Hand-over after visiting a builder of blending skids for lubricant and solvent plants.

They need a 4 inch butterfly valve, worked by hand, to shut off and throttle their lines. They'd take 3,000 a year.

**Fit.** It goes between two ASME B16.5 class 150 flanges, 229 mm across, 52 mm apart within 1 mm (ISO 5752 series 20). Each has eight holes for 5/8 inch bolts on 190.5 mm. The narrowest pipe bore is 97 mm, and the disc must swing without touching it.

**Line.** Mineral oils and solvents with some salt water, 0 to 120 °C, up to 12 bar. Fitters take the pipe off one side while the other stays at full pressure, so the valve must hold shut like that, from either side. Pressure must never drive a stem out, even with the handle removed.

**Use.** About ten strokes a day, outdoors in rain. Greasing happens at the yearly shutdown, if at all. One person must be able to break it free with no more than 300 N. Skids stand close together, so nothing may reach further than 325 mm from the turning axis. It must stay where it is put against the flow: shut, fully open, and at settings no more than 12° apart. They want to padlock any setting with their standard 6 mm shackle.

**Lifting.** One fitter holds it up between the flanges with one hand while starting bolts, so 9.5 kg at most.

**Later conversion.** Some valves will get actuators. Theirs have an ISO 5211 F07 base (four M8 bolts on 70 mm, 55 mm spigot 3 mm high) and a socket for an 11 mm square.

**Price.** They'd sign at a price that leaves us about €130 works cost. Processes and suppliers are open.

# The design

**What the line asks**

I rate the valve at 13.8 bar (200 psi), 15% over the customer's 12. On a 101 mm port the shut disc then carries 1.38 × π/4 × 101² = 11 kN. That load sizes the stems and bushings. The torque to break the disc out of its seat sizes the handle.

Bolts running from flange to flange past the valve would be cheapest, but taking one pipe off would release the other. So the body gets eight lugs tapped right through, 42 mm deep, and each flange has its own bolts with up to 21 mm of thread. A plain round body 220 mm across would be simpler to cast. It has about 7,500 mm² more section than a 166 mm ring with lugs standing out from it, and 7,500 × 42 mm of iron is 2.2 kg. That would take the valve from 8.2 kg to over 10, past the limit.

Only the disc and seat touch the liquid, so the body can be ductile iron with a powder coat. A stainless body would spend the cost aim where no liquid reaches. The disc is cast 316 because of the salt water. For the rubber, EPDM swells in oil and NBR doesn't last at 120 °C, which leaves FKM.

**Keeping the seat in with one pipe gone**

A loose rubber liner could be pushed out of the open end. Rubber bonded into the body would hold, but a worn seat would then scrap the casting. I mould the rubber over a hard phenolic ring and make a cartridge of it. Rubber bands at its ends, 135 mm across, grip the 134 mm body bore, and the ring itself stands 0.5 mm clear. The cartridge is 54 mm wide in a 52 mm body, so as moulded its faces stand 1 mm proud each side and serve as the flange gaskets.

Four M6 screws, evenly spaced, hold it lengthways. Screws pressing on the ring would push it off centre, so their heads seat in the iron and their tips stop 1 mm short of the pocket floors. With one flange off, pressure on the cartridge's end is 1.38 × π/4 × (135² − 101²) = 8.7 kN, or 2.2 kN a screw. The remaining flange's squeeze adds to it, so I reckon with up to 3 kN.

The disc is 103 mm across in a 101 mm seat. Bonded rubber shrinks by about 6% of its thickness, so of 1 mm squeeze about 0.7 is left on 4.7 mm of rubber, or 15%. Where the open disc leaves the body, 26 mm from its centre, its chord is 2√(51.5² − 26²) = 89 mm. That clears the 97 mm pipe by 4 mm a side.

**Two stems, one of them turning**

One stem right through the disc usually needs pins across it, each a leak path in a wetted face. I use two short stems instead. The upper one drives the disc through a flat head, 14 mm across flats on 18 mm. The lower one stands still, and the disc turns on its 16 mm tip.

Each stem takes 5.5 kN. For the upper, levers to the two neck bushings give 8.3 kN in the inner one and 2.8 kN the other way in the top one. The pressures are 8,300/(20 × 20) = 21 MPa and 2,800/(18 × 12) = 13 MPa, and in the disc's bushing 5,500/(16 × 12) = 29 MPa. With grease once a year at best, all three are self-lubricating.

At a friction of 0.08 the bushings take about 12 N m. I estimate 30 to 43 N m more for rim, hubs and seals, and design for 68 N m.

In the upper stem the bending, taken to the middle of the inner bushing, is 5.5 kN × 32.5 mm = 180 N m. On 19.95 mm that is 230 MPa, or 243 with the torque added. Soft 316 yields at 205, so both stems are strain-hardened bar (ASTM A276 condition S, 515 MPa), bought with a certificate and never annealed.

The customer's 11 mm square leaves too little in hand. It yields at 0.208 × 11³ × 297 MPa = 82 N m, only 1.2 times the design torque. A 13.9 mm circle fits inside my flat head, and that circle alone carries over 150 N m. I keep the flat head, though it misses their socket.

A spring pin crosses a groove in each stem, so that pressure can't drive it out. On the 23 mm seal land the push is about 570 N. The upper groove runs only as far round as the stem turns, which leaves more steel.

**Holding a setting**

A gearbox would hold any angle, but it costs more than a lever and isn't needed for the force. The lever ends 291 mm from the axis. With the hand centred at 252 mm, 68 N m takes 270 N. A lever 250 mm long would put the hand at about 211 mm and take 322 N.

A friction clamp can slip, so a sprung latch rises into a notched plate on the top flange. Ten notches, 10° apart, leave teeth 4.9 mm wide at the root. At 5° only 0.15 mm would be left between 4.6 mm notches. Two tabs bent down from the plate stop the latch at shut and open, even when it is squeezed.

At 68 N m the nose pushes with 68,000/56.5 = 1.2 kN on about 2 × 3 mm of flank, or 200 MPa. Latch and plate are hardened 420. A padlock passes through the lever and latch and blocks the squeeze.

The neck lifts the top face to 155 mm, so the ends of the plate bolts, at 128 mm, clear the pipe flanges' rims.

**Making 3,000 a year**

Body and lever are sand cast with 1 to 1.5° of draft, then machined and powder coated. The disc is investment cast, because its drive socket can be cored and then only sized by a broach. Ring and seat are compression moulded. The stems are turned with all their diameters in one chucking. Plate and latch are laser cut, which saves blanking dies at this volume. The label is cut from strip and rolled, and the latch spring is coiled from stainless wire. Bushings, O-rings, lip seal, spring pins, screws, nuts, washers, grease nipple and rivets are bought.

The stem bore widens toward its mouth, from 22 to 23 to 24 mm, so no bushing is pressed across the seal's land and the O-ring passes the pin's hole without rubbing.

**Assembly**

1. Press in the inner bushing, push in the cartridge, and turn the seat screws in by hand before tightening them to 5 N m.
2. Press the disc's bushing in, and work the disc into the seat.
3. Fit the lower stem, then the upper, each with its O-ring, and drive in both pins.
4. Fit top bushing, weather seal, nipple and label, then bolt on the notch plate.
5. Put spring, latch and pin into the lever, set it on the stem, and fit washers and screw.

**Check against the brief**

- Flanges, 52 mm, bolt pattern: met by the body, 52 mm with eight 5/8-11 threads on 190.5 mm. The shrunk seat is 53.4 mm wide, so the customer must say whether their pipes can be spread to let it in.
- Disc clear of a 97 mm bore: met, 4 mm a side.
- 12 bar shut: stems met at 13.8 bar, 243 MPa against 515; the disc's bending is to be worked out, tightness to be tested.
- One pipe off: to be tested. The screw tips may bed into the phenolic, and I expect the cartridge to slide about half a millimetre. At 3 kN they press 3,000/(6 × 4.5) = 111 MPa on it, and the slide leaves the live flange's gasket about 0.2 mm of squeeze. More screws and closer pockets must come first.
- Stem retention: met, by a pin in each stem: 570 N against 26 kN in double shear (ISO 8752).
- 300 N: 270 N at 68 N m, but the friction is assumed, so to be tested. A dry seat might need 74 N m, or 294 N, with nothing in hand. Then the lever must grow, by up to 34 mm within the reach.
- 325 mm reach: met, 291 mm.
- Settings within 12°: met, 10°. Holding them against the flow: the latch is sized for 68 N m; to be tested.
- 6 mm padlock: it blocks the squeeze with about 1.1 mm of nose left in the notch at its inner end; the hold against a forced lever is to be tested. A shackle under about 5.5 mm doesn't lock it.
- 9.5 kg: met, 8.2 kg.
- F07 base: met, 9 mm holes on 70 mm and a 55 mm recess 3.5 mm deep. 11 mm square: missed. Before any valve is released for an actuator, it needs a coupling from the flat head to an 11 mm square in stronger steel, and an F07 spacer with room for a stem that stands 32 mm above the flange. The model doesn't have the coupling or the spacer yet.
- Oils, solvents and 120 °C: materials chosen for it; to be tested. FKM swells in ketones and esters, so the customer's list of solvents must be checked. Hot salt water can crack 316, so its temperature must be asked too. Long spells above about 155 °C in the line would age the phenolic. NBR ages above about 100 °C, so the weather seal, which sits in the cooler neck, must become FKM unless the neck stays below that.
- Ten strokes a day outdoors, greased yearly: to be tested.
- €130: not costed. The iron body, laser-cut plate and latch, and plain lever serve it.

design.py (build123d, millimetres) builds the pieces and their assembly, and ends with product, the parts list, where each made piece names the folder of its shop programs. Its other words: bodies: what moves as one, the first standing still; joins: how the copies of a body hold; joints: a tree, each at 0 in the pose drawn; after: joints that move first; holds_by: the pair that keeps a setting, or hand, or load; stops: copies that meet at the end of a range; springs: their two ends; order: each copy with the way it comes from, and how far; show: about six seconds of the product at work; stands: false if it is held, hung or bolted down; mounted: what a wall, door or bench holds; in_place: wound, tied or threaded where it sits; yearly: how many are made in a year; spec: the ratings, loads, sizes and flows of such a product; turn: leaves its place by turning.

FILE: design.py
"""Lug butterfly valve, 4 inch (DN100), with a ten-position latching lever.

The valve's own frame: origin at the disc's centre, z along the pipe, y up the stem.
"""
from math import asin, atan2, cos, degrees, hypot, pi, radians, sin, tan

from build123d import *


DRAFT, LEAD = 1.5, 30  # degrees: of cast walls, and of the lead-ins that seals and bushings pass

# Body. Face to face: ISO 5752 series 20. Lugs: 8 x 5/8-11 UNC for ASME B16.5 class 150 flanges.
FACE_TO_FACE, FACE_D, FACE_SLOPE, BODY_BORE, BODY_MOUTH = 52, 155, 6, 134, 135.5
RING_D, BODY_T, EDGE_R, ROOT_R = 166, 42, 2.5, 5
LUG_PCD, LUGS, LUG_R, LUG_TIP, LUG_FLARE = 190.5, 8, 17, 110, 4
LUG_THREAD, LUG_PITCH = 25.4 * 5 / 8, 25.4 / 11
LUG_ANGLES = [(k + 0.5) * 360 / LUGS for k in range(LUGS)]
PAIR_W, PAIR_Y, PAIR_R, PAIR_SLOPE = 115, 103, 20, 80  # the merged pairs of lugs at neck and boss
BOSS_W, BOSS_Y, BOSS_R = 37, 114, 3.5
NECK_W, NECK_T, NECK_Y, NECK_BLEND, FACE_BLEND = 31, 35, 98, 3, 2
# Top flange: ISO 5211 F07.
FLANGE_D, FLANGE_Y, TOP_Y, FLANGE_DRAFT = 92, 142, 155, 1
FLANGE_PCD, FLANGE_HOLE, FLANGE_ANGLES = 70, 9, (45, 135, 225, 315)
RECESS_D, RECESS_Y = 55, 151.5  # takes an actuator's spigot
# The stem bores widen in steps toward their mouths: no bushing is pressed over a seal's land, and no O-ring rubs the edge of a cross hole.
LIP_D, BUSH_SEAT, LAND_D, NECK_BORE, NECK_MOUTH = 20.5, 22, 23, 24, 25
BUSH_Y, LAND_Y, STEP_Y = 68.5, 92, 111  # floors of the bushing's seat, the seal's land and the neck's bore
BOSS_BORE, BOSS_MOUTH, MOUTH_Y = 20, 21.5, 99
PIN_D, PIN_L, PIN_X, UPPER_PIN_Y, LOWER_PIN_Y = 6, 40, -10, 117, -103
SET_HEAD_D, SET_COUNTERBORE, SET_ANGLES = 10, 11, (225, 315, 45, 135)
SET_D, SET_L, SET_HEAD_H, SET_SHOULDER_R = 6, 16, 4, 78  # the seat screws' heads are tightened to 5 N m on the counterbores' floors
SET_RELIEF_D, SET_RUNOUT = 6.6, 3  # clears the end of the thread under the head
NIPPLE_D, NIPPLE_L, NIPPLE_Y = 6, 5.5, 127
LABEL_T, LABEL_W, LABEL_ARC, LABEL_HOLE, LABEL_SLOT = 0.5, 11, 132, 2.3, 3.6  # slots take up the cast rim's scatter
LABEL_Y = (FLANGE_Y + TOP_Y) / 2
RIVET_D, RIVET_L, RIVET_ANGLES = 2, 5, (-60, 60)

# Seat cartridge: a rubber band at each end grips the body's bore, and the hard ring stands clear of it. The ends stand proud as flange gaskets.
# Sizes are as moulded: bonded to the ring, the rubber shrinks in thickness only, by 6%.
SEAT_D, SEAT_W, SEAT_BORE, SEAT_MOUTH, SEAT_R = 135, 54, 101, 103, 6
CROWN_W, FLAT_Y, FLAT_L, FLAT_W, FLAT_RAMP, STEM_GRIP = 12, 48.5, 36, 27, 7, 1
BACK_BORE, BACK_MOUTH, BACK_D, BACK_W, BACK_HOLE = 111, 112, 133, 44, 21.5
BAND_D, BAND_Z, BAND_LEAD = 128, 16, 2
# The seat screws' tips key the ring with its stem holes in line, and hold it against one pipe flange when the other is off.
# They stop short of the pockets' floors, so the bands alone centre it.
SET_POCKET_D, SET_TIP_GAP = 6.8, 1
SET_FLOOR_R = SET_SHOULDER_R - SET_L - SET_TIP_GAP

# Disc: rim and hub ends press 1 into the rubber as moulded; 0.7 and 0.6 are left once it has shrunk.
DISC_D, WEB_T, RIM_T, RIM_R = 103, 12, 4, 1
HUB_D, HUB_START, HUB_END, HUB_EDGE, HUB_BLEND = 25, 21, 49.5, 1.5, 4
PANELS, PANEL_DEPTH = [(-27, 1, 10, 32), (28, 1, 11, 20)], 0.7  # sunk for the markings: x, y, width, length
SPIGOT_Y, SOCKET_Y, CORE_Y, CORE_STOCK = 42, 24, 20, 0.4  # floors of the round seat, the drive socket and the chip room
TIP_HOLE, TIP_FLOOR = 16.5, 34  # room for the lower stem's tip

# Both stems are cut from cold-drawn 316 bar and never annealed: soft 316 would yield at 84 N m, this bar at 210.
STEM_BAR = "strain-hardened to ASTM A276 condition S, yield 515 MPa or more"
# Upper stem: both ends are ISO 5211 flat heads, 14 on 18, for 125 N m. The flats lie along disc and lever.
JOURNAL, PLAY, DRIVE_D, FLATS, FLATS_PLAY, RUNOUT_R = 20, 0.05, 18, 14, 0.1, 4
STEM_START, STEM_TOP, SHOULDER_Y, JOURNAL_Y, CONE_L, TIP_LEAD = 25, 187, 159, 59.5, 3, 1.5
COLLAR_D, COLLAR_Y, COLLAR_TOP = 22.7, 98, 123
PIN_GROOVE_D, PIN_GROOVE_W, OVERTRAVEL = 13, 6.4, 5  # the upper groove runs only as far round as the stem turns
SCREW_D, SCREW_L, SCREW_HOLE_L, WASHER_T, SCREW_LOCK_T = 6, 12, 16, 2, 1.6
# Lower stem: it stands still in the boss, and the disc turns on its tip.
LOWER_END = 121
TIP_D, TIP_Y = 16, 35.5
# Self-lubricating bushings, and seals. Each O-ring lies in a groove of its stem, inboard of the holes for pin and nipple.
BUSH_L, TOP_BUSH_L, DISC_BUSH_L, BUSH_TIGHT, WIPER_T = 20, 12, 12, 0.05, 3
CORD, GLAND_W, GLAND_H, UPPER_SEAL_Y, LOWER_SEAL_Y = 2.5, 3.3, 2, 104, 93.5
UPPER_GLAND_D, LOWER_GLAND_D, SEAL_STRETCH = LAND_D - 2 * GLAND_H, BOSS_BORE - 2 * GLAND_H, 0.5

# Notch plate: ten notches, and a stop tab beside each end notch.
PLATE_T, PLATE_R, PLATE_HOLE, NOTCH_R, TOOTH_R, TOOTH_ROUND = 3, 52, 36, 54.5, 61, 1.5
NOTCH_W, NOTCH_LAND, NOTCH_FLARE, STEP, TRAVEL = 4.6, 3, 14, 10, 90
TAB_W, TAB_OUT, TAB_L, TAB_BEND_R, TAB_ROUND = 14, 67, 15, 6, 5
BOLT_D, BOLT_L, BOLT_FLATS, LOCK_T = 8, 30, 13, 2
OPENED = STEP

# Lever and latch: the grip points along -x, heights are from the disc's centre.
PIVOT, PIVOT_D, PADLOCK, PADLOCK_D = (-99, 163), 5, (-80.5, 165), 9.5
# A lockout padlock's 6 or 6.35 mm shackle also passes a lug close behind the latch. The tops of that hole and the latch's are level.
LOCK_HOLE, LOCK_LINE = 7, [(-100, 179), (-100, 161), (-84, 158), (-73.5, 158), (-73.5, 179)]
EYE_D, EYE_TOP, EYE_CHAMFER = 32, 187.5, 1
LEVER_W, UNDER_Y, LEVER_CORNER, LEVER_EDGE = 25, 173.5, 3.5, 1.5
BACK_LINE = [(-8, UNDER_Y), (-8, 186), (-18, 186), (-36, 193.5), (-103, 197.5), (-106, 188), (-116, 184)]
CHEEK_LINE = [(-116, 176), (-104.5, 155.5), (-77, 155), (-66, UNDER_Y)]
EAR_LINE = [(-116, 176), (-111, 162), (-104, 157), (-96, 157), (-86, UNDER_Y)]
GUIDE_LINE = [(-110, 200), (-110, 172), (-103.5, 158), (-95.5, 158), (-87.5, 174.5), (-74, 174.5), (-74, 200)]
GRIP_ROOT, GRIP_RISE, GRIP_L, GRIP_W, GRIP_H, GRIP_R = (-98, 176), 6.5, 194, 24, 19.5, 9
CHANNEL_W = 14
CHANNEL_H, CHANNEL_END, CHANNEL_R, SLOT_W = 14.5, -40, 4, 4.4
LATCH_T, LATCH_RISE, LATCH_L, LATCH_UP, LATCH_DOWN, LATCH_R = 4, 5, 191, 11.5, 9, 2
NOSE_X, STEP_X, NOSE_BITE = -55.5, -63, 3.5
HUMP_X, HUMP_W, HUMP_H, HUMP_SLOPE, SLOT_Y, PIVOT_PLAY = -84, 26, 13, 70, 183, 0.2
SPRING_X, SPRING_Y, SPRING_L, SPRING_D, SPRING_WIRE = -128.5, 172, 24, 12.5, 1.4
WINDOW_W = 18
POCKET_D, TONGUE_W, TONGUE_H = 13, 8, 4  # the spring's seats

GRIP = Pos(*GRIP_ROOT) * Rot(Z=-GRIP_RISE)
TAIL = Pos(*PIVOT) * Rot(Z=-LATCH_RISE)
UP_STEM = Rot(X=-90)
FOOT = (Align.CENTER, Align.CENTER, Align.MIN)
HANG = (Align.CENTER, Align.CENTER, Align.MAX)


def level(y):
    """The plane across the stem at height y, facing up the stem."""
    return Plane((0, y, 0), x_dir=(1, 0, 0), z_dir=(0, 1, 0))


def polar(r, angle):
    return r * cos(radians(angle)), r * sin(radians(angle))


def rounded(points, radius):
    """A polygon with round corners, facing +z."""
    with BuildSketch() as outline:
        Polygon(*points, align=None)
        fillet(outline.vertices(), radius)
    return outline.sketch


def lead_in(at, d, mouth):
    """The corners (radius, height) of a cone that leads down into a bore of d from its mouth."""
    return [(d / 2, at - (mouth - d) / 2 / tan(radians(LEAD))), (mouth / 2, at)]


def groove(at, width, floor_d, d):
    """The corners (radius, height) of a groove in a shaft."""
    return [(d / 2, at - width / 2), (floor_d / 2, at - width / 2), (floor_d / 2, at + width / 2), (d / 2, at + width / 2)]


def drive_socket(stock=0):
    """The outline that takes a flat head, its flats along x."""
    with BuildSketch() as socket:
        Circle(DRIVE_D / 2 - stock)
        Rectangle(2 * DRIVE_D, FLATS - 2 * stock, mode=Mode.INTERSECT)
    return socket.sketch


def body_casting():
    """The body without its bores and holes, parted at z = 0."""
    with BuildPart() as body:
        with BuildSketch() as outline:
            with Locations((0, -PAIR_Y)):
                Trapezoid(PAIR_W, PAIR_Y / 2, PAIR_SLOPE, align=(Align.CENTER, Align.MIN))
            fillet(outline.vertices().group_by(Axis.Y)[0], PAIR_R)
            mirror(about=Plane.XZ)
            Circle(RING_D / 2)
            x, y = polar(LUG_R, 90 - LUG_FLARE)
            root = y + (x + LUG_R * 1.5) * tan(radians(LUG_FLARE))
            with Locations([Rot(Z=a) * Pos(LUG_TIP - LUG_R, 0) for a in LUG_ANGLES if abs(tan(radians(a))) < 1]):
                Circle(LUG_R)
                Polygon((x, y), (-LUG_R * 1.5, root), (-LUG_R * 1.5, -root), (x, -y), align=None)
            fillet([v for v in outline.vertices() if abs(hypot(v.X, v.Y) - RING_D / 2) < 0.01 and abs(v.Y) > 1], ROOT_R)
            Rectangle(NECK_W, LABEL_Y, align=(Align.CENTER, Align.MIN))
            Rectangle(BOSS_W, BOSS_Y, align=(Align.CENTER, Align.MAX))
            fillet([v for v in outline.vertices() if abs(v.X) < BOSS_W / 2 + 1], BOSS_R)
        extrude(amount=BODY_T / 2, taper=DRAFT)
        with BuildSketch(Plane.YZ):  # the neck thins toward the flange
            with BuildLine():
                sweep_in = TangentArc((NECK_Y, BODY_T / 2), (LABEL_Y, NECK_T / 2), tangent=(1, 0))
                Polyline(sweep_in @ 1, (LABEL_Y, BODY_T), sweep_in @ 0)
            make_face()
        extrude(amount=PAIR_W, both=True, mode=Mode.SUBTRACT)
        fillet([e for e in body.edges() if e.bounding_box().min.Z > 1 and abs(e.center().X) + abs(e.center().Y - NECK_Y) > 1], EDGE_R)
        with BuildPart():  # half of the top flange, its underside drafted
            with Locations(level(TOP_Y)):
                Cylinder(FLANGE_D / 2, 20, align=HANG)
            split(bisect_by=Plane((0, FLANGE_Y, FLANGE_D / 2), z_dir=(0, *polar(1, -FLANGE_DRAFT))))
            split(bisect_by=Plane.XY)
        fillet([e for e in body.edges() if abs(e.center().Y - FLANGE_Y) < 1 and abs(e.center().X) < NECK_W / 2 and 1 < e.center().Z < BODY_T / 2], NECK_BLEND)
        with BuildSketch(Plane.XY.offset(BODY_T / 2)):
            raised = (FACE_TO_FACE - BODY_T) / 2
            Circle(FACE_D / 2 + raised * tan(radians(FACE_SLOPE)))
        extrude(amount=raised, taper=FACE_SLOPE)
        fillet(body.edges(Select.LAST).filter_by(GeomType.CIRCLE).sort_by(SortBy.LENGTH)[-1], FACE_BLEND)
        mirror(about=Plane.XY)
    return body.part


def make_body():
    with BuildPart() as body:
        add(body_casting())
        with Locations(Plane.XY.offset(FACE_TO_FACE / 2), Plane.YX.offset(FACE_TO_FACE / 2)):
            CounterSinkHole(BODY_BORE / 2, BODY_MOUTH / 2, FACE_TO_FACE, 2 * LEAD)
        with Locations([polar(LUG_PCD / 2, a) for a in LUG_ANGLES]):
            Hole(LUG_THREAD / 2)
        with BuildSketch():
            Polygon((0, 0), (LIP_D / 2, 0), (LIP_D / 2, BUSH_Y), (BUSH_SEAT / 2, BUSH_Y), *lead_in(LAND_Y, BUSH_SEAT, LAND_D),
                    *lead_in(STEP_Y, LAND_D, NECK_BORE), *lead_in(RECESS_Y, NECK_BORE, NECK_MOUTH),
                    (RECESS_D / 2, RECESS_Y), (RECESS_D / 2, TOP_Y), (0, TOP_Y), align=None)
        revolve(axis=Axis.Y, mode=Mode.SUBTRACT)
        with Locations(Plane.XZ.offset(BOSS_Y)):
            Hole(BOSS_MOUTH / 2, BOSS_Y - MOUTH_Y)
        with Locations(Plane.XZ.offset(MOUTH_Y)):
            CounterSinkHole(BOSS_BORE / 2, BOSS_MOUTH / 2, MOUTH_Y, 2 * LEAD)
        with Locations(level(TOP_Y)), Locations([polar(FLANGE_PCD / 2, a) for a in FLANGE_ANGLES]):
            Hole(FLANGE_HOLE / 2, TOP_Y - FLANGE_Y + 1)
        with Locations((PIN_X, UPPER_PIN_Y), (PIN_X, LOWER_PIN_Y)):
            Hole(PIN_D / 2)
        with Locations([Rot(Z=a) * Pos(SET_SHOULDER_R, 0) * Rot(Y=90) for a in SET_ANGLES]):
            Cylinder(SET_COUNTERBORE / 2, SET_L, align=FOOT, mode=Mode.SUBTRACT)
            CounterBoreHole(SET_D / 2, SET_RELIEF_D / 2, SET_RUNOUT, SET_L)
        with Locations(Pos(0, NIPPLE_Y) * Rot(Y=90)):
            Cylinder(NIPPLE_D / 2, NECK_W, align=FOOT, mode=Mode.SUBTRACT)
        with Locations([Rot(Y=a) * Pos(0, LABEL_Y, FLANGE_D / 2) for a in RIVET_ANGLES]):
            Hole(RIVET_D / 2, RIVET_L + 1)
    return body.part


def make_backing_ring(holes=True, pockets=True):
    """The hard core of the seat"""
    with BuildPart() as ring:
        with BuildSketch(Plane.XZ):
            Polygon((BACK_BORE / 2, 0), (BACK_D / 2, 0), (BACK_D / 2, BAND_Z), (BAND_D / 2, BAND_Z),
                    (BAND_D / 2, BACK_W / 2), (BACK_MOUTH / 2, BACK_W / 2), align=None)
            mirror(about=Plane.XZ)
        revolve(axis=Axis.Z)
        if holes:
            with Locations(level(0)):
                Hole(BACK_HOLE / 2)
        if pockets:
            with Locations([Rot(Z=a) * Pos(BACK_D / 2, 0) * Rot(Y=90) for a in SET_ANGLES]):
                Hole(SET_POCKET_D / 2, BACK_D / 2 - SET_FLOOR_R)
    return ring.part


def make_seat(holes=True):
    with BuildPart() as seat:
        with BuildSketch(Plane.XZ) as section:
            Polygon((SEAT_BORE / 2, 0), (BACK_BORE / 2, 0), (BACK_MOUTH / 2, BACK_W / 2), (BAND_D / 2, BACK_W / 2), (BAND_D / 2, BAND_Z),
                    (BACK_D / 2, BAND_Z), (SEAT_D / 2, BAND_Z + BAND_LEAD), (SEAT_D / 2, SEAT_W / 2),
                    (SEAT_MOUTH / 2, SEAT_W / 2), (SEAT_BORE / 2, CROWN_W / 2), align=None)
            fillet(section.vertices().group_by(Axis.Y)[-1].sort_by(Axis.X)[0], SEAT_R)
            fillet(section.vertices().group_by(Axis.Y)[-1].sort_by(Axis.X)[-1], 1)
            mirror(about=Plane.XZ)
        revolve(axis=Axis.Z)
        with BuildSketch(Plane.YZ):  # flats that the hubs seal on
            ramp = (SEAT_MOUTH / 2, FLAT_W / 2 + FLAT_RAMP)
            Polygon((FLAT_Y, FLAT_W / 2), (FLAT_Y, -FLAT_W / 2), (ramp[0], -ramp[1]), ramp, align=None)
            mirror(about=Plane.YZ)
        extrude(amount=FLAT_L / 2, both=True)
        if holes:
            for side, d in ((level(0), DRIVE_D), (Plane.XZ, TIP_D)):
                with Locations(side):
                    Cylinder((d - STEM_GRIP) / 2, SEAT_D, align=FOOT, mode=Mode.SUBTRACT)
    return seat.part


def lens(lift=0):
    """The disc's web, running on past the rim."""
    radius = ((DISC_D / 2) ** 2 + ((WEB_T - RIM_T) / 2) ** 2) / (WEB_T - RIM_T)
    with BuildPart() as web:
        with BuildSketch(Plane.XZ):
            Rectangle(DISC_D / 2 + 10, 2 * WEB_T, align=(Align.MIN, Align.CENTER))
            for side in (1, -1):
                with Locations((0, side * (WEB_T / 2 + lift - radius))):
                    Circle(radius, mode=Mode.INTERSECT)
        revolve(axis=Axis.Z)
    return web.part


def disc_casting(stock=0):
    """The disc without its sockets. Its rim lies on a sphere."""
    with BuildPart() as disc:
        with BuildSketch() as hub:
            Polygon((0, HUB_START - HUB_D / 2), (HUB_D / 2, HUB_START), (HUB_D / 2, DISC_D / 2 + 3), (0, DISC_D / 2 + 3), align=None)
            fillet(hub.vertices().sort_by(Axis.Y)[1], HUB_EDGE)
        revolve(axis=Axis.Y)
        mirror(about=Plane.XZ)
        hubs, web = disc.part, lens()
        add(web)
        fillet(new_edges(hubs, web, combined=disc.part), HUB_BLEND)
        Sphere(DISC_D / 2 + stock, mode=Mode.INTERSECT)
        rim = [e for e in disc.edges() if e.length > HUB_END and abs((e @ 0.5).length - DISC_D / 2 - stock) < 0.01]
        fillet(rim, RIM_R + stock / 2)
        Box(2 * DISC_D, 2 * (HUB_END + stock), DISC_D, mode=Mode.INTERSECT)
        with BuildPart(mode=Mode.SUBTRACT):
            for x, y, width, length in PANELS:
                with BuildSketch(), Locations((x, y)):
                    RectangleRounded(width, length, 2)
            extrude(amount=WEB_T)
            add(lens(-PANEL_DEPTH), mode=Mode.SUBTRACT)
    return disc.part


def disc_core():
    """The drive socket as cast, with room below it for the broach's chips"""
    with BuildPart() as core:
        extrude(level(CORE_Y) * drive_socket(CORE_STOCK), HUB_END)
        fillet(core.edges().group_by(Axis.Y)[0], 1)
    return core.part


def make_disc():
    with BuildPart() as disc:
        add(disc_casting())
        with Locations(level(SPIGOT_Y), Plane.XZ.offset(HUB_END - DISC_BUSH_L)):
            Cylinder(DRIVE_D / 2, HUB_END, align=FOOT, mode=Mode.SUBTRACT)
        extrude(level(SOCKET_Y) * drive_socket(), HUB_END, mode=Mode.SUBTRACT)
        add(disc_core(), mode=Mode.SUBTRACT)
        with Locations(Plane.XZ.offset(HUB_END)):
            Hole(TIP_HOLE / 2, HUB_END - TIP_FLOOR)
    return disc.part


def make_upper_stem():
    """Along z, at its height above the disc's centre"""
    end, journal = (DRIVE_D - PLAY) / 2, (JOURNAL - PLAY) / 2
    with BuildPart() as stem:
        with BuildSketch(Plane.XZ):
            Polygon((0, STEM_START), (end - TIP_LEAD / 2, STEM_START), (end, STEM_START + TIP_LEAD), (end, JOURNAL_Y - CONE_L),
                    (journal, JOURNAL_Y), (journal, COLLAR_Y - CONE_L), (COLLAR_D / 2, COLLAR_Y),
                    *groove(UPPER_SEAL_Y, GLAND_W, UPPER_GLAND_D, COLLAR_D), (COLLAR_D / 2, COLLAR_TOP), (end, COLLAR_TOP),
                    (end, STEM_TOP - TIP_LEAD), (end - TIP_LEAD / 2, STEM_TOP), (0, STEM_TOP), align=None)
        revolve(axis=Axis.Z)
        with BuildSketch(Plane.YZ):
            with Locations(((FLATS - FLATS_PLAY) / 2, SHOULDER_Y)):
                Rectangle(DRIVE_D, STEM_TOP, align=Align.MIN)
            with Locations(((FLATS - FLATS_PLAY) / 2, SPIGOT_Y + RUNOUT_R)):
                RectangleRounded(DRIVE_D, SPIGOT_Y, RUNOUT_R, align=(Align.MIN, Align.MAX))
            mirror(about=Plane.YZ)
        extrude(amount=DRIVE_D, both=True, mode=Mode.SUBTRACT)
        with BuildSketch(Plane.XY.offset(UPPER_PIN_Y)):  # the pin stands at -x when shut, and at +y when open
            Circle(COLLAR_D)
            Circle(PIN_GROOVE_D / 2, mode=Mode.SUBTRACT)
            flanks = [Rot(Z=a) * Pos(PIN_GROOVE_D / 2, run) for a, run in (
                (180 + OVERTRAVEL, 0), (180 + OVERTRAVEL, COLLAR_D), (180 - TRAVEL - OVERTRAVEL, -COLLAR_D), (180 - TRAVEL - OVERTRAVEL, 0))]
            Polygon(*[corner.position for corner in flanks], align=None, mode=Mode.SUBTRACT)
        extrude(amount=PIN_GROOVE_W / 2, both=True, mode=Mode.SUBTRACT)
        with Locations((0, 0, STEM_TOP)):
            Hole(SCREW_D / 2, SCREW_HOLE_L)
    return stem.part


def make_lower_stem():
    """Along z, at its distance from the disc's centre."""
    tip, d = (TIP_D - PLAY) / 2, BOSS_BORE - PLAY
    with BuildPart() as stem:
        with BuildSketch(Plane.XZ):
            Polygon((0, TIP_Y), (tip - TIP_LEAD / 2, TIP_Y), (tip, TIP_Y + TIP_LEAD), (tip, JOURNAL_Y - CONE_L), (d / 2, JOURNAL_Y),
                    *groove(LOWER_SEAL_Y, GLAND_W, LOWER_GLAND_D, d), *groove(-LOWER_PIN_Y, PIN_GROOVE_W, PIN_GROOVE_D, d),
                    (d / 2, LOWER_END - 0.5), (d / 2 - 0.5, LOWER_END), (0, LOWER_END), align=None)
        revolve(axis=Axis.Z)
    return stem.part

def plate_outline(tab_end):
    """The notch plate seen from the body: shut lies along -x, open along +y. The tabs are flat, and end at tab_end."""
    with BuildSketch() as plate:
        with BuildSketch() as teeth:
            Circle(TOOTH_R)
            Rectangle(TOOTH_R, TOOTH_R, align=(Align.MAX, Align.MIN), mode=Mode.INTERSECT)
            with PolarLocations(NOTCH_R, TRAVEL // STEP + 1, 180 - TRAVEL, TRAVEL, endpoint=True):
                flank = [(0, NOTCH_W / 2), (NOTCH_LAND, NOTCH_W / 2), (NOTCH_LAND + 5, NOTCH_W / 2 + 5 * tan(radians(NOTCH_FLARE)))]
                Polygon(*[(x, -y) for x, y in flank], *flank[::-1], align=None, mode=Mode.SUBTRACT)
            fillet([v for v in teeth.vertices() if hypot(v.X, v.Y) > TOOTH_R - 0.1], TOOTH_ROUND)
        Circle(PLATE_R)
        side = NOTCH_W / 2 + TAB_W
        with BuildSketch() as tabs:
            Polygon((0, 0), (side, 0), (side, tab_end), (NOTCH_W / 2, tab_end), (NOTCH_W / 2, NOTCH_R), (0, NOTCH_R), align=None)
            if tab_end > TAB_OUT:
                fillet(tabs.vertices().group_by(Axis.Y)[-1], TAB_ROUND)
            mirror(about=Plane((0, 0, 0), z_dir=(1, 1, 0)))
        fillet([v for v in plate.vertices() if abs(hypot(v.X, v.Y) - PLATE_R) < 0.01 and v.Y > v.X], 8)
        fillet([v for v in plate.vertices() if abs(hypot(v.X, v.Y) - hypot(NOTCH_R, NOTCH_W / 2)) < 0.01], 0.8)
        Circle(PLATE_HOLE / 2, mode=Mode.SUBTRACT)
        with Locations([polar(FLANGE_PCD / 2, a) for a in FLANGE_ANGLES[::2]]):
            Circle(FLANGE_HOLE / 2, mode=Mode.SUBTRACT)
    return plate.sketch


def make_notch_plate():
    """Its top is z = 0; the stop tabs bend toward +z, the body's side."""
    outer = TAB_BEND_R + PLATE_T
    with BuildPart() as plate:
        with BuildSketch(Plane.YZ.offset(NOTCH_W / 2)):
            with Locations((TAB_OUT - outer, outer)):
                Circle(outer)
                Circle(TAB_BEND_R, mode=Mode.SUBTRACT)
                Rectangle(outer, outer, align=(Align.MIN, Align.MAX), mode=Mode.INTERSECT)
            with Locations((TAB_OUT, outer)):
                Rectangle(PLATE_T, TAB_L - outer, align=(Align.MAX, Align.MIN))
        extrude(amount=TAB_W)
        fillet(plate.edges().filter_by(Axis.Y).group_by(Axis.Z)[-1], TAB_ROUND)
        mirror(about=Plane((0, 0, 0), z_dir=(1, 1, 0)))
        extrude(plate_outline(TAB_OUT - outer), PLATE_T)
    return plate.part


def lock_lug():
    """Holds the padlock's shackle on the far side of the latch"""
    with BuildPart() as lug:
        extrude(Pos(Z=-CHANNEL_W / 2) * rounded(LOCK_LINE, CHANNEL_R), CHANNEL_W / 2, taper=DRAFT)
    return lug.part


def lever_core():
    """The room in the lever's underside and between its cheeks, less the block that guides the latch and the padlock's lug."""
    tip, root = ((GRIP * Pos(x, CHANNEL_H)).position for x in (-GRIP_L - 20, CHANNEL_END - GRIP_ROOT[0]))
    with BuildPart() as core:
        extrude(rounded([(tip.X, tip.Y), (tip.X, tip.Y - 40), (root.X, root.Y - 45), (root.X, root.Y)], 6), CHANNEL_W / 2, taper=DRAFT)
        fillet(core.edges().group_by(Axis.Z)[-1], CHANNEL_R)
        extrude(Pos(Z=CHANNEL_W / 2) * rounded(GUIDE_LINE, CHANNEL_R), -CHANNEL_W / 2, taper=DRAFT, mode=Mode.SUBTRACT)
        fillet([e for e in core.new_edges if e.center().Z > 1], 2)
        mirror(about=Plane.XY)
        add(lock_lug(), mode=Mode.SUBTRACT)
    return core.part


def lever_outside():
    """The lever's outer shape, parted at z = 0."""
    with BuildPart() as lever:
        with BuildSketch(GRIP * Plane.ZY.location) as section:
            lean = GRIP_W / 2 * tan(radians(DRAFT))
            Polygon((0, 0), (GRIP_W / 2, lean), (GRIP_W / 2, GRIP_H - lean), (0, GRIP_H), align=None)
            lip, crown = section.vertices().group_by(Axis.X)[-1].sort_by(Axis.Y)
            fillet(crown, GRIP_R)
            fillet(section.vertices().sort_by_distance(lip)[0], LEVER_EDGE)
        extrude(amount=GRIP_L)
        split(bisect_by=Plane(GRIP * Pos(-GRIP_L, 0) * Rot(Y=90 + DRAFT)))
        fillet(lever.faces().sort_by(Axis.X)[0].edges().sort_by(Axis.Z)[1:], 1)
        mirror(about=Plane.XY)
        for line, side in ((CHEEK_LINE, 1), (EAR_LINE, -1)):
            with BuildPart() as half:
                extrude(rounded(BACK_LINE + line, LEVER_CORNER), LEVER_W / 2, taper=DRAFT)
                fillet(half.edges().group_by(Axis.Z)[-1], LEVER_EDGE)
                if side < 0:
                    mirror(about=Plane.XY, mode=Mode.REPLACE)
        cheeks, lug = lever.part, lock_lug()
        add(lug)
        fillet(new_edges(cheeks, lug, combined=lever.part).group_by(Axis.Z)[0], 2)
        with BuildPart(level(SHOULDER_Y)) as eye:
            Cylinder(EYE_D / 2, EYE_TOP - SHOULDER_Y, align=FOOT)
            chamfer(eye.edges().filter_by(GeomType.CIRCLE), EYE_CHAMFER)
    return lever.part


def make_lever():
    with BuildPart() as lever:
        add(lever_outside())
        add(lever_core(), mode=Mode.SUBTRACT)
        extrude(level(SHOULDER_Y) * drive_socket(), EYE_TOP - SHOULDER_Y, mode=Mode.SUBTRACT)
        with Locations(PIVOT):
            Hole(PIVOT_D / 2)
        with Locations(PADLOCK):
            Hole(LOCK_HOLE / 2)
            Cylinder(PADLOCK_D / 2, LEVER_W, align=FOOT, mode=Mode.SUBTRACT)
        with Locations((GUIDE_LINE[0][0] - 1, SLOT_Y)):
            Box(GUIDE_LINE[-1][0] - GUIDE_LINE[0][0] + 2, 30, SLOT_W, align=(Align.MIN, Align.MAX, Align.CENTER), mode=Mode.SUBTRACT)
        with Locations(Pos(SPRING_X, SPRING_Y) * UP_STEM):
            Cylinder(POCKET_D / 2, SPRING_L, align=FOOT, mode=Mode.SUBTRACT)
    return lever.part


def latch_outline():
    with BuildSketch() as latch:
        with Locations(TAIL * Pos(-LATCH_L, -LATCH_DOWN)):
            Rectangle(LATCH_L - PIVOT[0], LATCH_UP + LATCH_DOWN, align=Align.MIN)
        with Locations((NOSE_X, 0), (STEP_X, TOP_Y + NOSE_BITE)):  # the nose rises into a notch from the plate's underside
            Rectangle(LATCH_L, LATCH_L, align=Align.MIN, mode=Mode.SUBTRACT)
        with Locations((HUMP_X, SLOT_Y)):  # rests on the floor of the lever's slot
            Trapezoid(HUMP_W, HUMP_H, HUMP_SLOPE, align=(Align.CENTER, Align.MAX))
        with Locations((SPRING_X, SPRING_Y)):
            Rectangle(WINDOW_W, SPRING_L, align=(Align.CENTER, Align.MIN), mode=Mode.SUBTRACT)
            Rectangle(TONGUE_W, TONGUE_H, align=(Align.CENTER, Align.MIN))
        fillet(latch.vertices().sort_by(Axis.X)[2:], 0.5)
        fillet(latch.vertices().sort_by(Axis.X)[:2], LATCH_R)
        with Locations(PIVOT):
            Circle((PIVOT_D + PIVOT_PLAY) / 2, mode=Mode.SUBTRACT)
        with Locations((PADLOCK[0], PADLOCK[1] - (PADLOCK_D - LOCK_HOLE) / 2)):
            Circle(PADLOCK_D / 2, mode=Mode.SUBTRACT)
    return latch.sketch


def make_latch():
    with BuildPart() as latch:
        extrude(latch_outline(), LATCH_T / 2, both=True)
    return latch.part


def make_label():
    """Curved about y, its middle toward +z."""
    with BuildPart() as label:
        with BuildSketch(Plane.YZ.rotated((0, -LABEL_ARC / 2, 0))), Locations((0, FLANGE_D / 2)):
            Rectangle(LABEL_W, LABEL_T, align=(Align.CENTER, Align.MIN))
        revolve(axis=Axis.Y, revolution_arc=LABEL_ARC)
        with BuildSketch(*[Rot(Y=a) * Pos(Z=FLANGE_D / 2) for a in RIVET_ANGLES]):
            SlotOverall(LABEL_SLOT, LABEL_HOLE)
        extrude(amount=2 * LABEL_T, both=True, mode=Mode.SUBTRACT)
    return label.part


def make_tube(outside, bore, length):
    """Washers, the weather seal, and the room that the spring takes."""
    with BuildPart() as tube:
        Cylinder(outside / 2, length, align=FOOT)
        Hole(bore / 2)
    return tube.part


def make_bushing(bore, seat, length):
    """Its edges are broken to lead it and the stem in"""
    with BuildPart() as bushing:
        add(make_tube(seat + BUSH_TIGHT, bore, length))
        chamfer(bushing.edges().filter_by(GeomType.CIRCLE), 0.25)
    return bushing.part


def make_spring():
    return make_tube(SPRING_D, SPRING_D - 2 * SPRING_WIRE, SPRING_L)


def make_roll_pin(d, length):
    with BuildPart() as pin:
        Cylinder(d / 2, length)
        chamfer(pin.edges().filter_by(GeomType.CIRCLE), 0.4)
        Hole(0.3 * d)
    return pin.part


def make_hexagon(flats, height):
    with BuildPart() as hexagon:
        Cylinder(flats / 2 + 2, height, align=FOOT)
        chamfer(hexagon.edges().filter_by(GeomType.CIRCLE), 1.2, 2, reference=hexagon.faces().filter_by(GeomType.CYLINDER)[0])
        with BuildSketch():
            RegularPolygon(flats / 2, 6, major_radius=False)
        extrude(amount=height, mode=Mode.INTERSECT)
    return hexagon.part


def make_bolt(d, length, flats, head):
    with BuildPart() as bolt:
        Cylinder(d / 2, length, align=HANG)
        chamfer(bolt.edges().sort_by(Axis.Z)[0], 0.6)
        add(make_hexagon(flats, head))
    return bolt.part


def make_nut():
    with BuildPart() as nut:
        add(make_hexagon(BOLT_FLATS, 6.8))
        Hole(BOLT_D / 2)
    return nut.part


def make_seat_screw():
    with BuildPart() as screw:
        Cylinder(SET_D / 2, SET_L, align=HANG)
        Cylinder(SET_HEAD_D / 2, SET_HEAD_H, align=FOOT)
        ends = screw.edges().sort_by(Axis.Z)
        chamfer([ends[0], ends[-1]], 0.6)
        with BuildSketch(Plane.XY.offset(SET_HEAD_H)):
            RegularPolygon(2, 6, major_radius=False)
        extrude(amount=-3, mode=Mode.SUBTRACT)
    return screw.part


def make_o_ring(gland_d):
    with BuildPart() as ring:
        Torus((gland_d - SEAL_STRETCH + CORD) / 2, CORD / 2)
    return ring.part


def make_nipple():
    with BuildPart() as nipple:
        with BuildSketch(Plane.XZ):
            Polygon((0, -NIPPLE_L), (NIPPLE_D / 2, -NIPPLE_L), (NIPPLE_D / 2, 4.5), (2.2, 6.5), (0, 6.5), align=None)
            with Locations((1.25, 8.3)):
                Circle(2)
            split(bisect_by=Plane.YZ.offset(0.8))
        revolve(axis=Axis.Z)
        add(make_hexagon(7, 3))
        with Locations((0, 0, 9)):
            Sphere(1.1)
    return nipple.part


def make_rivet():
    with BuildPart() as rivet:
        Cylinder(1.8, 1.3, align=FOOT)
        fillet(rivet.edges().sort_by(Axis.Z)[-1], 1.2)
        Cylinder(RIVET_D / 2, RIVET_L, align=HANG)
    return rivet.part


TILT = atan2(PLATE_R - FACE_TO_FACE / 2, TOP_Y + FACE_D / 2)
VALVE = Pos(Z=FACE_D / 2 * sin(TILT) + FACE_TO_FACE / 2 * cos(TILT)) * Rot(X=degrees(TILT))
ROTOR = VALVE * Rot(Y=OPENED)
BOLTS = [VALVE * Rot(Y=-a) * Pos(FLANGE_PCD / 2, 0) for a in FLANGE_ANGLES[::2]]
NUT_Y = FLANGE_Y - 0.5  # where the washers meet the flange's drafted underside

if __name__ == "__main__":
    stem_pin, seat_screw, rivet = make_roll_pin(PIN_D, PIN_L), make_seat_screw(), make_rivet()
    bolt, washer, nut = make_bolt(BOLT_D, BOLT_L, BOLT_FLATS, 5.3), make_tube(14.8, 8.1, LOCK_T), make_nut()
    assembly = Compound(children=[
        VALVE * make_body(),  # Body-1
        VALVE * make_backing_ring(),  # Backing ring-1
        VALVE * make_seat(),  # Seat-1
        *[VALVE * Rot(Z=a) * Pos(SET_SHOULDER_R, 0) * Rot(Y=90) * seat_screw for a in SET_ANGLES],  # Seat screw
        VALVE * Pos(0, BUSH_Y) * UP_STEM * make_bushing(JOURNAL, BUSH_SEAT, BUSH_L),  # Bushing-1
        VALVE * Pos(0, RECESS_Y - WIPER_T - TOP_BUSH_L) * UP_STEM * make_bushing(DRIVE_D, NECK_BORE, TOP_BUSH_L),  # Top bushing-1
        VALVE * Pos(0, RECESS_Y - WIPER_T) * UP_STEM * make_tube(NECK_BORE + BUSH_TIGHT, DRIVE_D - SEAL_STRETCH, WIPER_T),  # Weather seal-1
        ROTOR * make_disc(),  # Disc-1
        ROTOR * Pos(0, -HUB_END) * UP_STEM * make_bushing(TIP_D, DRIVE_D, DISC_BUSH_L),  # Disc bushing-1
        ROTOR * UP_STEM * make_upper_stem(),  # Upper stem-1
        ROTOR * Pos(0, UPPER_SEAL_Y) * UP_STEM * make_o_ring(UPPER_GLAND_D),  # Upper O-ring-1
        VALVE * Rot(X=90) * make_lower_stem(),  # Lower stem-1
        VALVE * Pos(0, -LOWER_SEAL_Y) * UP_STEM * make_o_ring(LOWER_GLAND_D),  # Lower O-ring-1
        *[VALVE * Pos(PIN_X, y) * stem_pin for y in (UPPER_PIN_Y, LOWER_PIN_Y)],  # Stem pin
        VALVE * Pos(NECK_W / 2, NIPPLE_Y) * Rot(Y=90) * make_nipple(),  # Grease nipple-1
        VALVE * Pos(0, TOP_Y + PLATE_T) * Rot(X=90) * make_notch_plate(),  # Notch plate-1
        *[place * Pos(0, TOP_Y + PLATE_T) * UP_STEM * bolt for place in BOLTS],  # Plate bolt
        *[place * Pos(0, NUT_Y) * Rot(X=90) * washer for place in BOLTS],  # Plate washer
        *[place * Pos(0, NUT_Y - LOCK_T) * Rot(90, 0, 15) * nut for place in BOLTS],  # Plate nut
        ROTOR * make_lever(),  # Lever-1
        ROTOR * make_latch(),  # Latch-1
        ROTOR * Pos(*PIVOT) * make_roll_pin(PIVOT_D, 24),  # Latch pin-1
        ROTOR * Pos(SPRING_X, SPRING_Y) * UP_STEM * make_spring(),  # Spring-1
        ROTOR * Pos(0, EYE_TOP) * UP_STEM * make_tube(22, 6.6, WASHER_T),  # Lever washer-1
        ROTOR * Pos(0, EYE_TOP + WASHER_T) * UP_STEM * make_tube(11.8, 6.1, SCREW_LOCK_T),  # Lever lock washer-1
        ROTOR * Pos(0, EYE_TOP + WASHER_T + SCREW_LOCK_T) * UP_STEM * make_bolt(SCREW_D, SCREW_L, 10, 4),  # Lever screw-1
        VALVE * Pos(0, LABEL_Y) * make_label(),  # Label-1
        *[VALVE * Rot(Y=a) * Pos(0, LABEL_Y, FLANGE_D / 2 + LABEL_T) * rivet for a in RIVET_ANGLES],  # Label rivet
    ])


def at(x, y, z=0, frame=VALVE):
    return list((frame * Pos(x, y, z)).position)


def way(x, y, z=0, frame=VALVE):
    return list((frame * Pos(x, y, z)).position - frame.position)


# The latch is squeezed until the corner of its tail meets the roof of the grip's channel.
CORNER = (LATCH_L - LATCH_R, LATCH_UP - LATCH_R)
ROOF = CHANNEL_H - (GRIP.inverse() * TAIL).position.Y - LATCH_T / 2 * tan(radians(DRAFT))
SQUEEZE = degrees(asin((ROOF - LATCH_R) / hypot(*CORNER)) - atan2(CORNER[1], CORNER[0])) + GRIP_RISE - LATCH_RISE
BAR, TORQUE, HAND = 13.8, 68000, 270  # rating; N mm to break the disc free at that pressure; N on the grip for it
THRUST = round(BAR / 10 * pi * SEAT_BORE ** 2 / 4)
GREEN, UP, DOWN, FRONT = "#0b7040 paint", way(0, 1), way(0, -1), way(0, 0, 1)

product = {
    "name": "Lug butterfly valve DN100 with latching lever",
    "yearly": 3000,
    "pieces": {
        "Body": {"folder": "body", "material": "ductile iron", "finish": GREEN},
        "Backing ring": {"folder": "backing_ring", "material": "bakelite", "finish": "black plastic"},
        "Seat": {"folder": "seat", "material": "rubber FKM", "finish": "black rubber"},
        "Disc": {"folder": "disc", "material": "stainless steel 316", "finish": "stainless steel"},  # cast as CF8M
        # The stems are strain-hardened 316, ASTM A276 condition S, listed under the plain grade
        "Upper stem": {"folder": "upper_stem", "material": "stainless steel 316", "finish": "stainless steel"},
        "Lower stem": {"folder": "lower_stem", "material": "stainless steel 316", "finish": "stainless steel"},
        "Notch plate": {"folder": "notch_plate", "material": "stainless steel 420", "finish": "stainless steel"},
        "Lever": {"folder": "lever", "material": "ductile iron", "finish": GREEN},
        "Latch": {"folder": "latch", "material": "stainless steel 420", "finish": "stainless steel"},
        "Spring": {"folder": "spring", "material": "stainless steel 304", "finish": "stainless steel"},
        "Label": {"folder": "label", "material": "aluminium 5052-H32", "finish": "black paint"},
        "Seat screw": {"bought": "low head socket screw DIN 7984 M6x16", "material": "steel", "finish": "blackened steel",  # fitted with thread sealant
                       "threads": [{"male": True, "d": SET_D, "pitch": 1, "from": [0, 0, -SET_RUNOUT], "to": [0, 0, -SET_L]}]},
        # The wrapped bushings are drawn without their lining and butt joint, and the weather seal as a plain ring
        "Bushing": {"bought": "PTFE-lined wrapped bush 20x22x20, bronze backed", "material": "phosphor bronze", "finish": "bronze"},
        "Disc bushing": {"bought": "PTFE-lined wrapped bush ISO 3547 16x18x12, bronze backed", "material": "phosphor bronze", "finish": "bronze"},
        "Top bushing": {"bought": "oil-filled sintered bush ISO 2795 18x24x12", "material": "sintered bronze", "finish": "bronze"},
        "Weather seal": {"bought": "shaft lip seal G 18x24x3", "material": "rubber NBR", "finish": "black rubber"},
        "Upper O-ring": {"bought": f"ORING {UPPER_GLAND_D - SEAL_STRETCH}x{CORD}", "material": "rubber FKM"},
        "Lower O-ring": {"bought": f"ORING {LOWER_GLAND_D - SEAL_STRETCH}x{CORD}", "material": "rubber FKM"},
        "Stem pin": {"bought": "spring pin ISO 8752 6x40", "material": "spring steel", "finish": "blackened steel"},
        "Latch pin": {"bought": "spring pin ISO 8752 5x24", "material": "spring steel", "finish": "blackened steel"},
        "Grease nipple": {"bought": "grease nipple DIN 71412 A M6", "material": "steel", "finish": "copper",  # its thread tapers
                          "threads": [{"male": True, "d": NIPPLE_D, "pitch": 1, "from": [0, 0, 0], "to": [0, 0, -NIPPLE_L]}]},
        "Plate bolt": {"bought": "ISO4017 M8x30"},
        "Plate washer": {"bought": "spring lock washer DIN 127 B8", "material": "spring steel", "finish": "zinc steel"},  # drawn flat and unsplit
        "Plate nut": {"bought": "ISO4032 M8"},
        "Lever washer": {"bought": "extra large washer ISO 7094 M6", "material": "steel", "finish": "zinc steel"},
        "Lever lock washer": {"bought": "spring lock washer DIN 127 B6", "material": "spring steel", "finish": "zinc steel"},  # drawn flat and unsplit
        "Lever screw": {"bought": "ISO4017 M6x12"},
        "Label rivet": {"bought": "round head grooved pin ISO 8746 2x5", "material": "stainless steel 304", "finish": "stainless steel"},
    },
    "bodies": {
        "body": ["Body-1"],
        "rotor": ["Disc-1", "Disc bushing-1", "Upper stem-1", "Upper O-ring-1", "Lever-1", "Latch pin-1", "Spring-1",
                  "Lever washer-1", "Lever lock washer-1", "Lever screw-1"],
        "trigger": ["Latch-1"],
    },
    "joins": [
        ["Seat-1", "Backing ring-1", "overmould"],
        *[[copy, "Body-1", "press"] for copy in ("Seat-1", "Bushing-1", "Top bushing-1", "Weather seal-1")],
        ["Disc bushing-1", "Disc-1", "press"],
        # Spring pins and grooved pins are oversize as sold, and drawn at their holes' size without slit or grooves
        ["Latch pin-1", "Lever-1", "press"],
        *[[f"{pin}-{k}", "Body-1", "press"] for pin in ("Stem pin", "Label rivet") for k in (1, 2)],
    ],
    "joints": [
        {"name": "turn", "type": "hinge", "on": "body", "moves": "rotor", "at": at(0, 0), "axis": UP,
         "range": [-OPENED, TRAVEL - OPENED], "after": {"latch": SQUEEZE}, "holds_by": ["Latch-1", "Notch plate-1"]},
        {"name": "latch", "type": "hinge", "on": "rotor", "moves": "trigger", "at": at(*PIVOT, 0, ROTOR),
         "axis": way(0, 0, -1, ROTOR), "range": [0, SQUEEZE]},
    ],
    "stops": [
        {"joint": "turn", "at": -OPENED, "between": ["Latch-1", "Notch plate-1"]},
        {"joint": "turn", "at": TRAVEL - OPENED, "between": ["Latch-1", "Notch plate-1"]},
        {"joint": "latch", "at": 0, "between": ["Latch-1", "Lever-1"]},
        {"joint": "latch", "at": SQUEEZE, "between": ["Latch-1", "Lever-1"]},
    ],
    "springs": [{"copy": "Spring-1", "from": ["trigger", at(SPRING_X, SPRING_Y, 0, ROTOR)],
                 "to": ["rotor", at(SPRING_X, SPRING_Y + SPRING_L, 0, ROTOR)]}],

    "order": [
        {"put": ["Body-1"]},
        {"put": ["Bushing-1"], "from": UP, "travel": 95},
        {"group": "cartridge", "steps": [{"put": ["Backing ring-1"]}, {"put": ["Seat-1"], "in_place": "poured"}]},
        {"put": ["@cartridge"], "from": FRONT, "travel": 80},
        *[{"put": [f"Seat screw-{k}"], "from": way(*polar(1, a)), "travel": 50} for k, a in enumerate(SET_ANGLES, 1)],
        {"group": "disc", "steps": [{"put": ["Disc-1"]}, {"put": ["Disc bushing-1"], "from": DOWN, "travel": 20}]},
        {"put": ["@disc"], "from": FRONT, "travel": 70},  # a fitter pushes it in edge first and then turns it
        {"group": "lower stem", "steps": [{"put": ["Lower stem-1"]}, {"put": ["Lower O-ring-1"], "from": UP, "travel": 70}]},
        {"put": ["@lower stem"], "from": DOWN, "travel": 100},
        {"group": "upper stem", "steps": [{"put": ["Upper stem-1"]}, {"put": ["Upper O-ring-1"], "from": DOWN, "travel": 90}]},
        {"put": ["@upper stem"], "from": UP, "travel": 140},
        {"put": ["Stem pin-1", "Stem pin-2"], "from": FRONT, "travel": 70},
        {"put": ["Top bushing-1"], "from": UP, "travel": 60},
        {"put": ["Weather seal-1"], "from": UP, "travel": 50},
        {"put": ["Grease nipple-1"], "from": way(1, 0), "travel": 50},
        {"put": ["Label-1"], "from": FRONT, "travel": 40},
        *[{"put": [f"Label rivet-{k}"], "from": way(0, 0, 1, VALVE * Rot(Y=a)), "travel": 20} for k, a in enumerate(RIVET_ANGLES, 1)],
        {"put": ["Notch plate-1"], "from": UP, "travel": 60},
        {"put": ["Plate bolt-1", "Plate bolt-2"], "from": UP, "travel": 60},
        {"put": ["Plate washer-1", "Plate washer-2"], "from": DOWN, "travel": 20},
        {"put": ["Plate nut-1", "Plate nut-2"], "from": DOWN, "travel": 20},
        {"group": "handle", "steps": [
            {"put": ["Lever-1"]},
            {"put": ["Spring-1"], "from": DOWN, "travel": 45},
            {"put": ["Latch-1"], "from": DOWN, "travel": 45},
            {"put": ["Latch pin-1"], "from": way(0, 0, 1, ROTOR), "travel": 35}]},
        {"put": ["@handle"], "from": UP, "travel": 50},
        {"put": ["Lever washer-1"], "from": UP, "travel": 20},
        {"put": ["Lever lock washer-1"], "from": UP, "travel": 20},
        {"put": ["Lever screw-1"], "from": UP, "travel": 30},
    ],
    "show": [
        move for angle, seconds in ((TRAVEL - OPENED, 1.5), (-OPENED, 1.5), (0, 0.5)) for move in (
            {"move": {"latch": SQUEEZE}, "seconds": 0.4}, {"move": {"turn": angle}, "seconds": seconds}, {"move": {"latch": 0}, "seconds": 0.5})
    ],
    "stands": False, "mounted": ["Body-1"],  # in use it is bolted between two pipe flanges
    "spec": {
        "grams": 8200,
        "mates": [["Body-1", "PCD 190.5"], ["Body-1", "5/8-11"], ["Body-1", "PCD 70"]],
        "work": [{"drive": "turn", "by": "arm", "out": "turn", "travel": TRAVEL, "newtons": TORQUE}],
        # The pressure stands in the seat, which passes it on to the body
        "loads": [{"in": "Body-1", "bar": BAR}, {"joint": "turn", "newtons": HAND}, {"on": "Disc-1", "newtons": THRUST, "way": way(0, 0, -1)}],
        "flows": [{"of": "water", "bar": BAR, "in": at(25, 0, 15), "out": at(25, 0, -15),
                   "open": {"turn": TRAVEL - OPENED}, "shut": {"turn": -OPENED}, "bore": (SEAT_BORE - WEB_T) / 2}],  # one such passage on each side of the open disc
    },
}
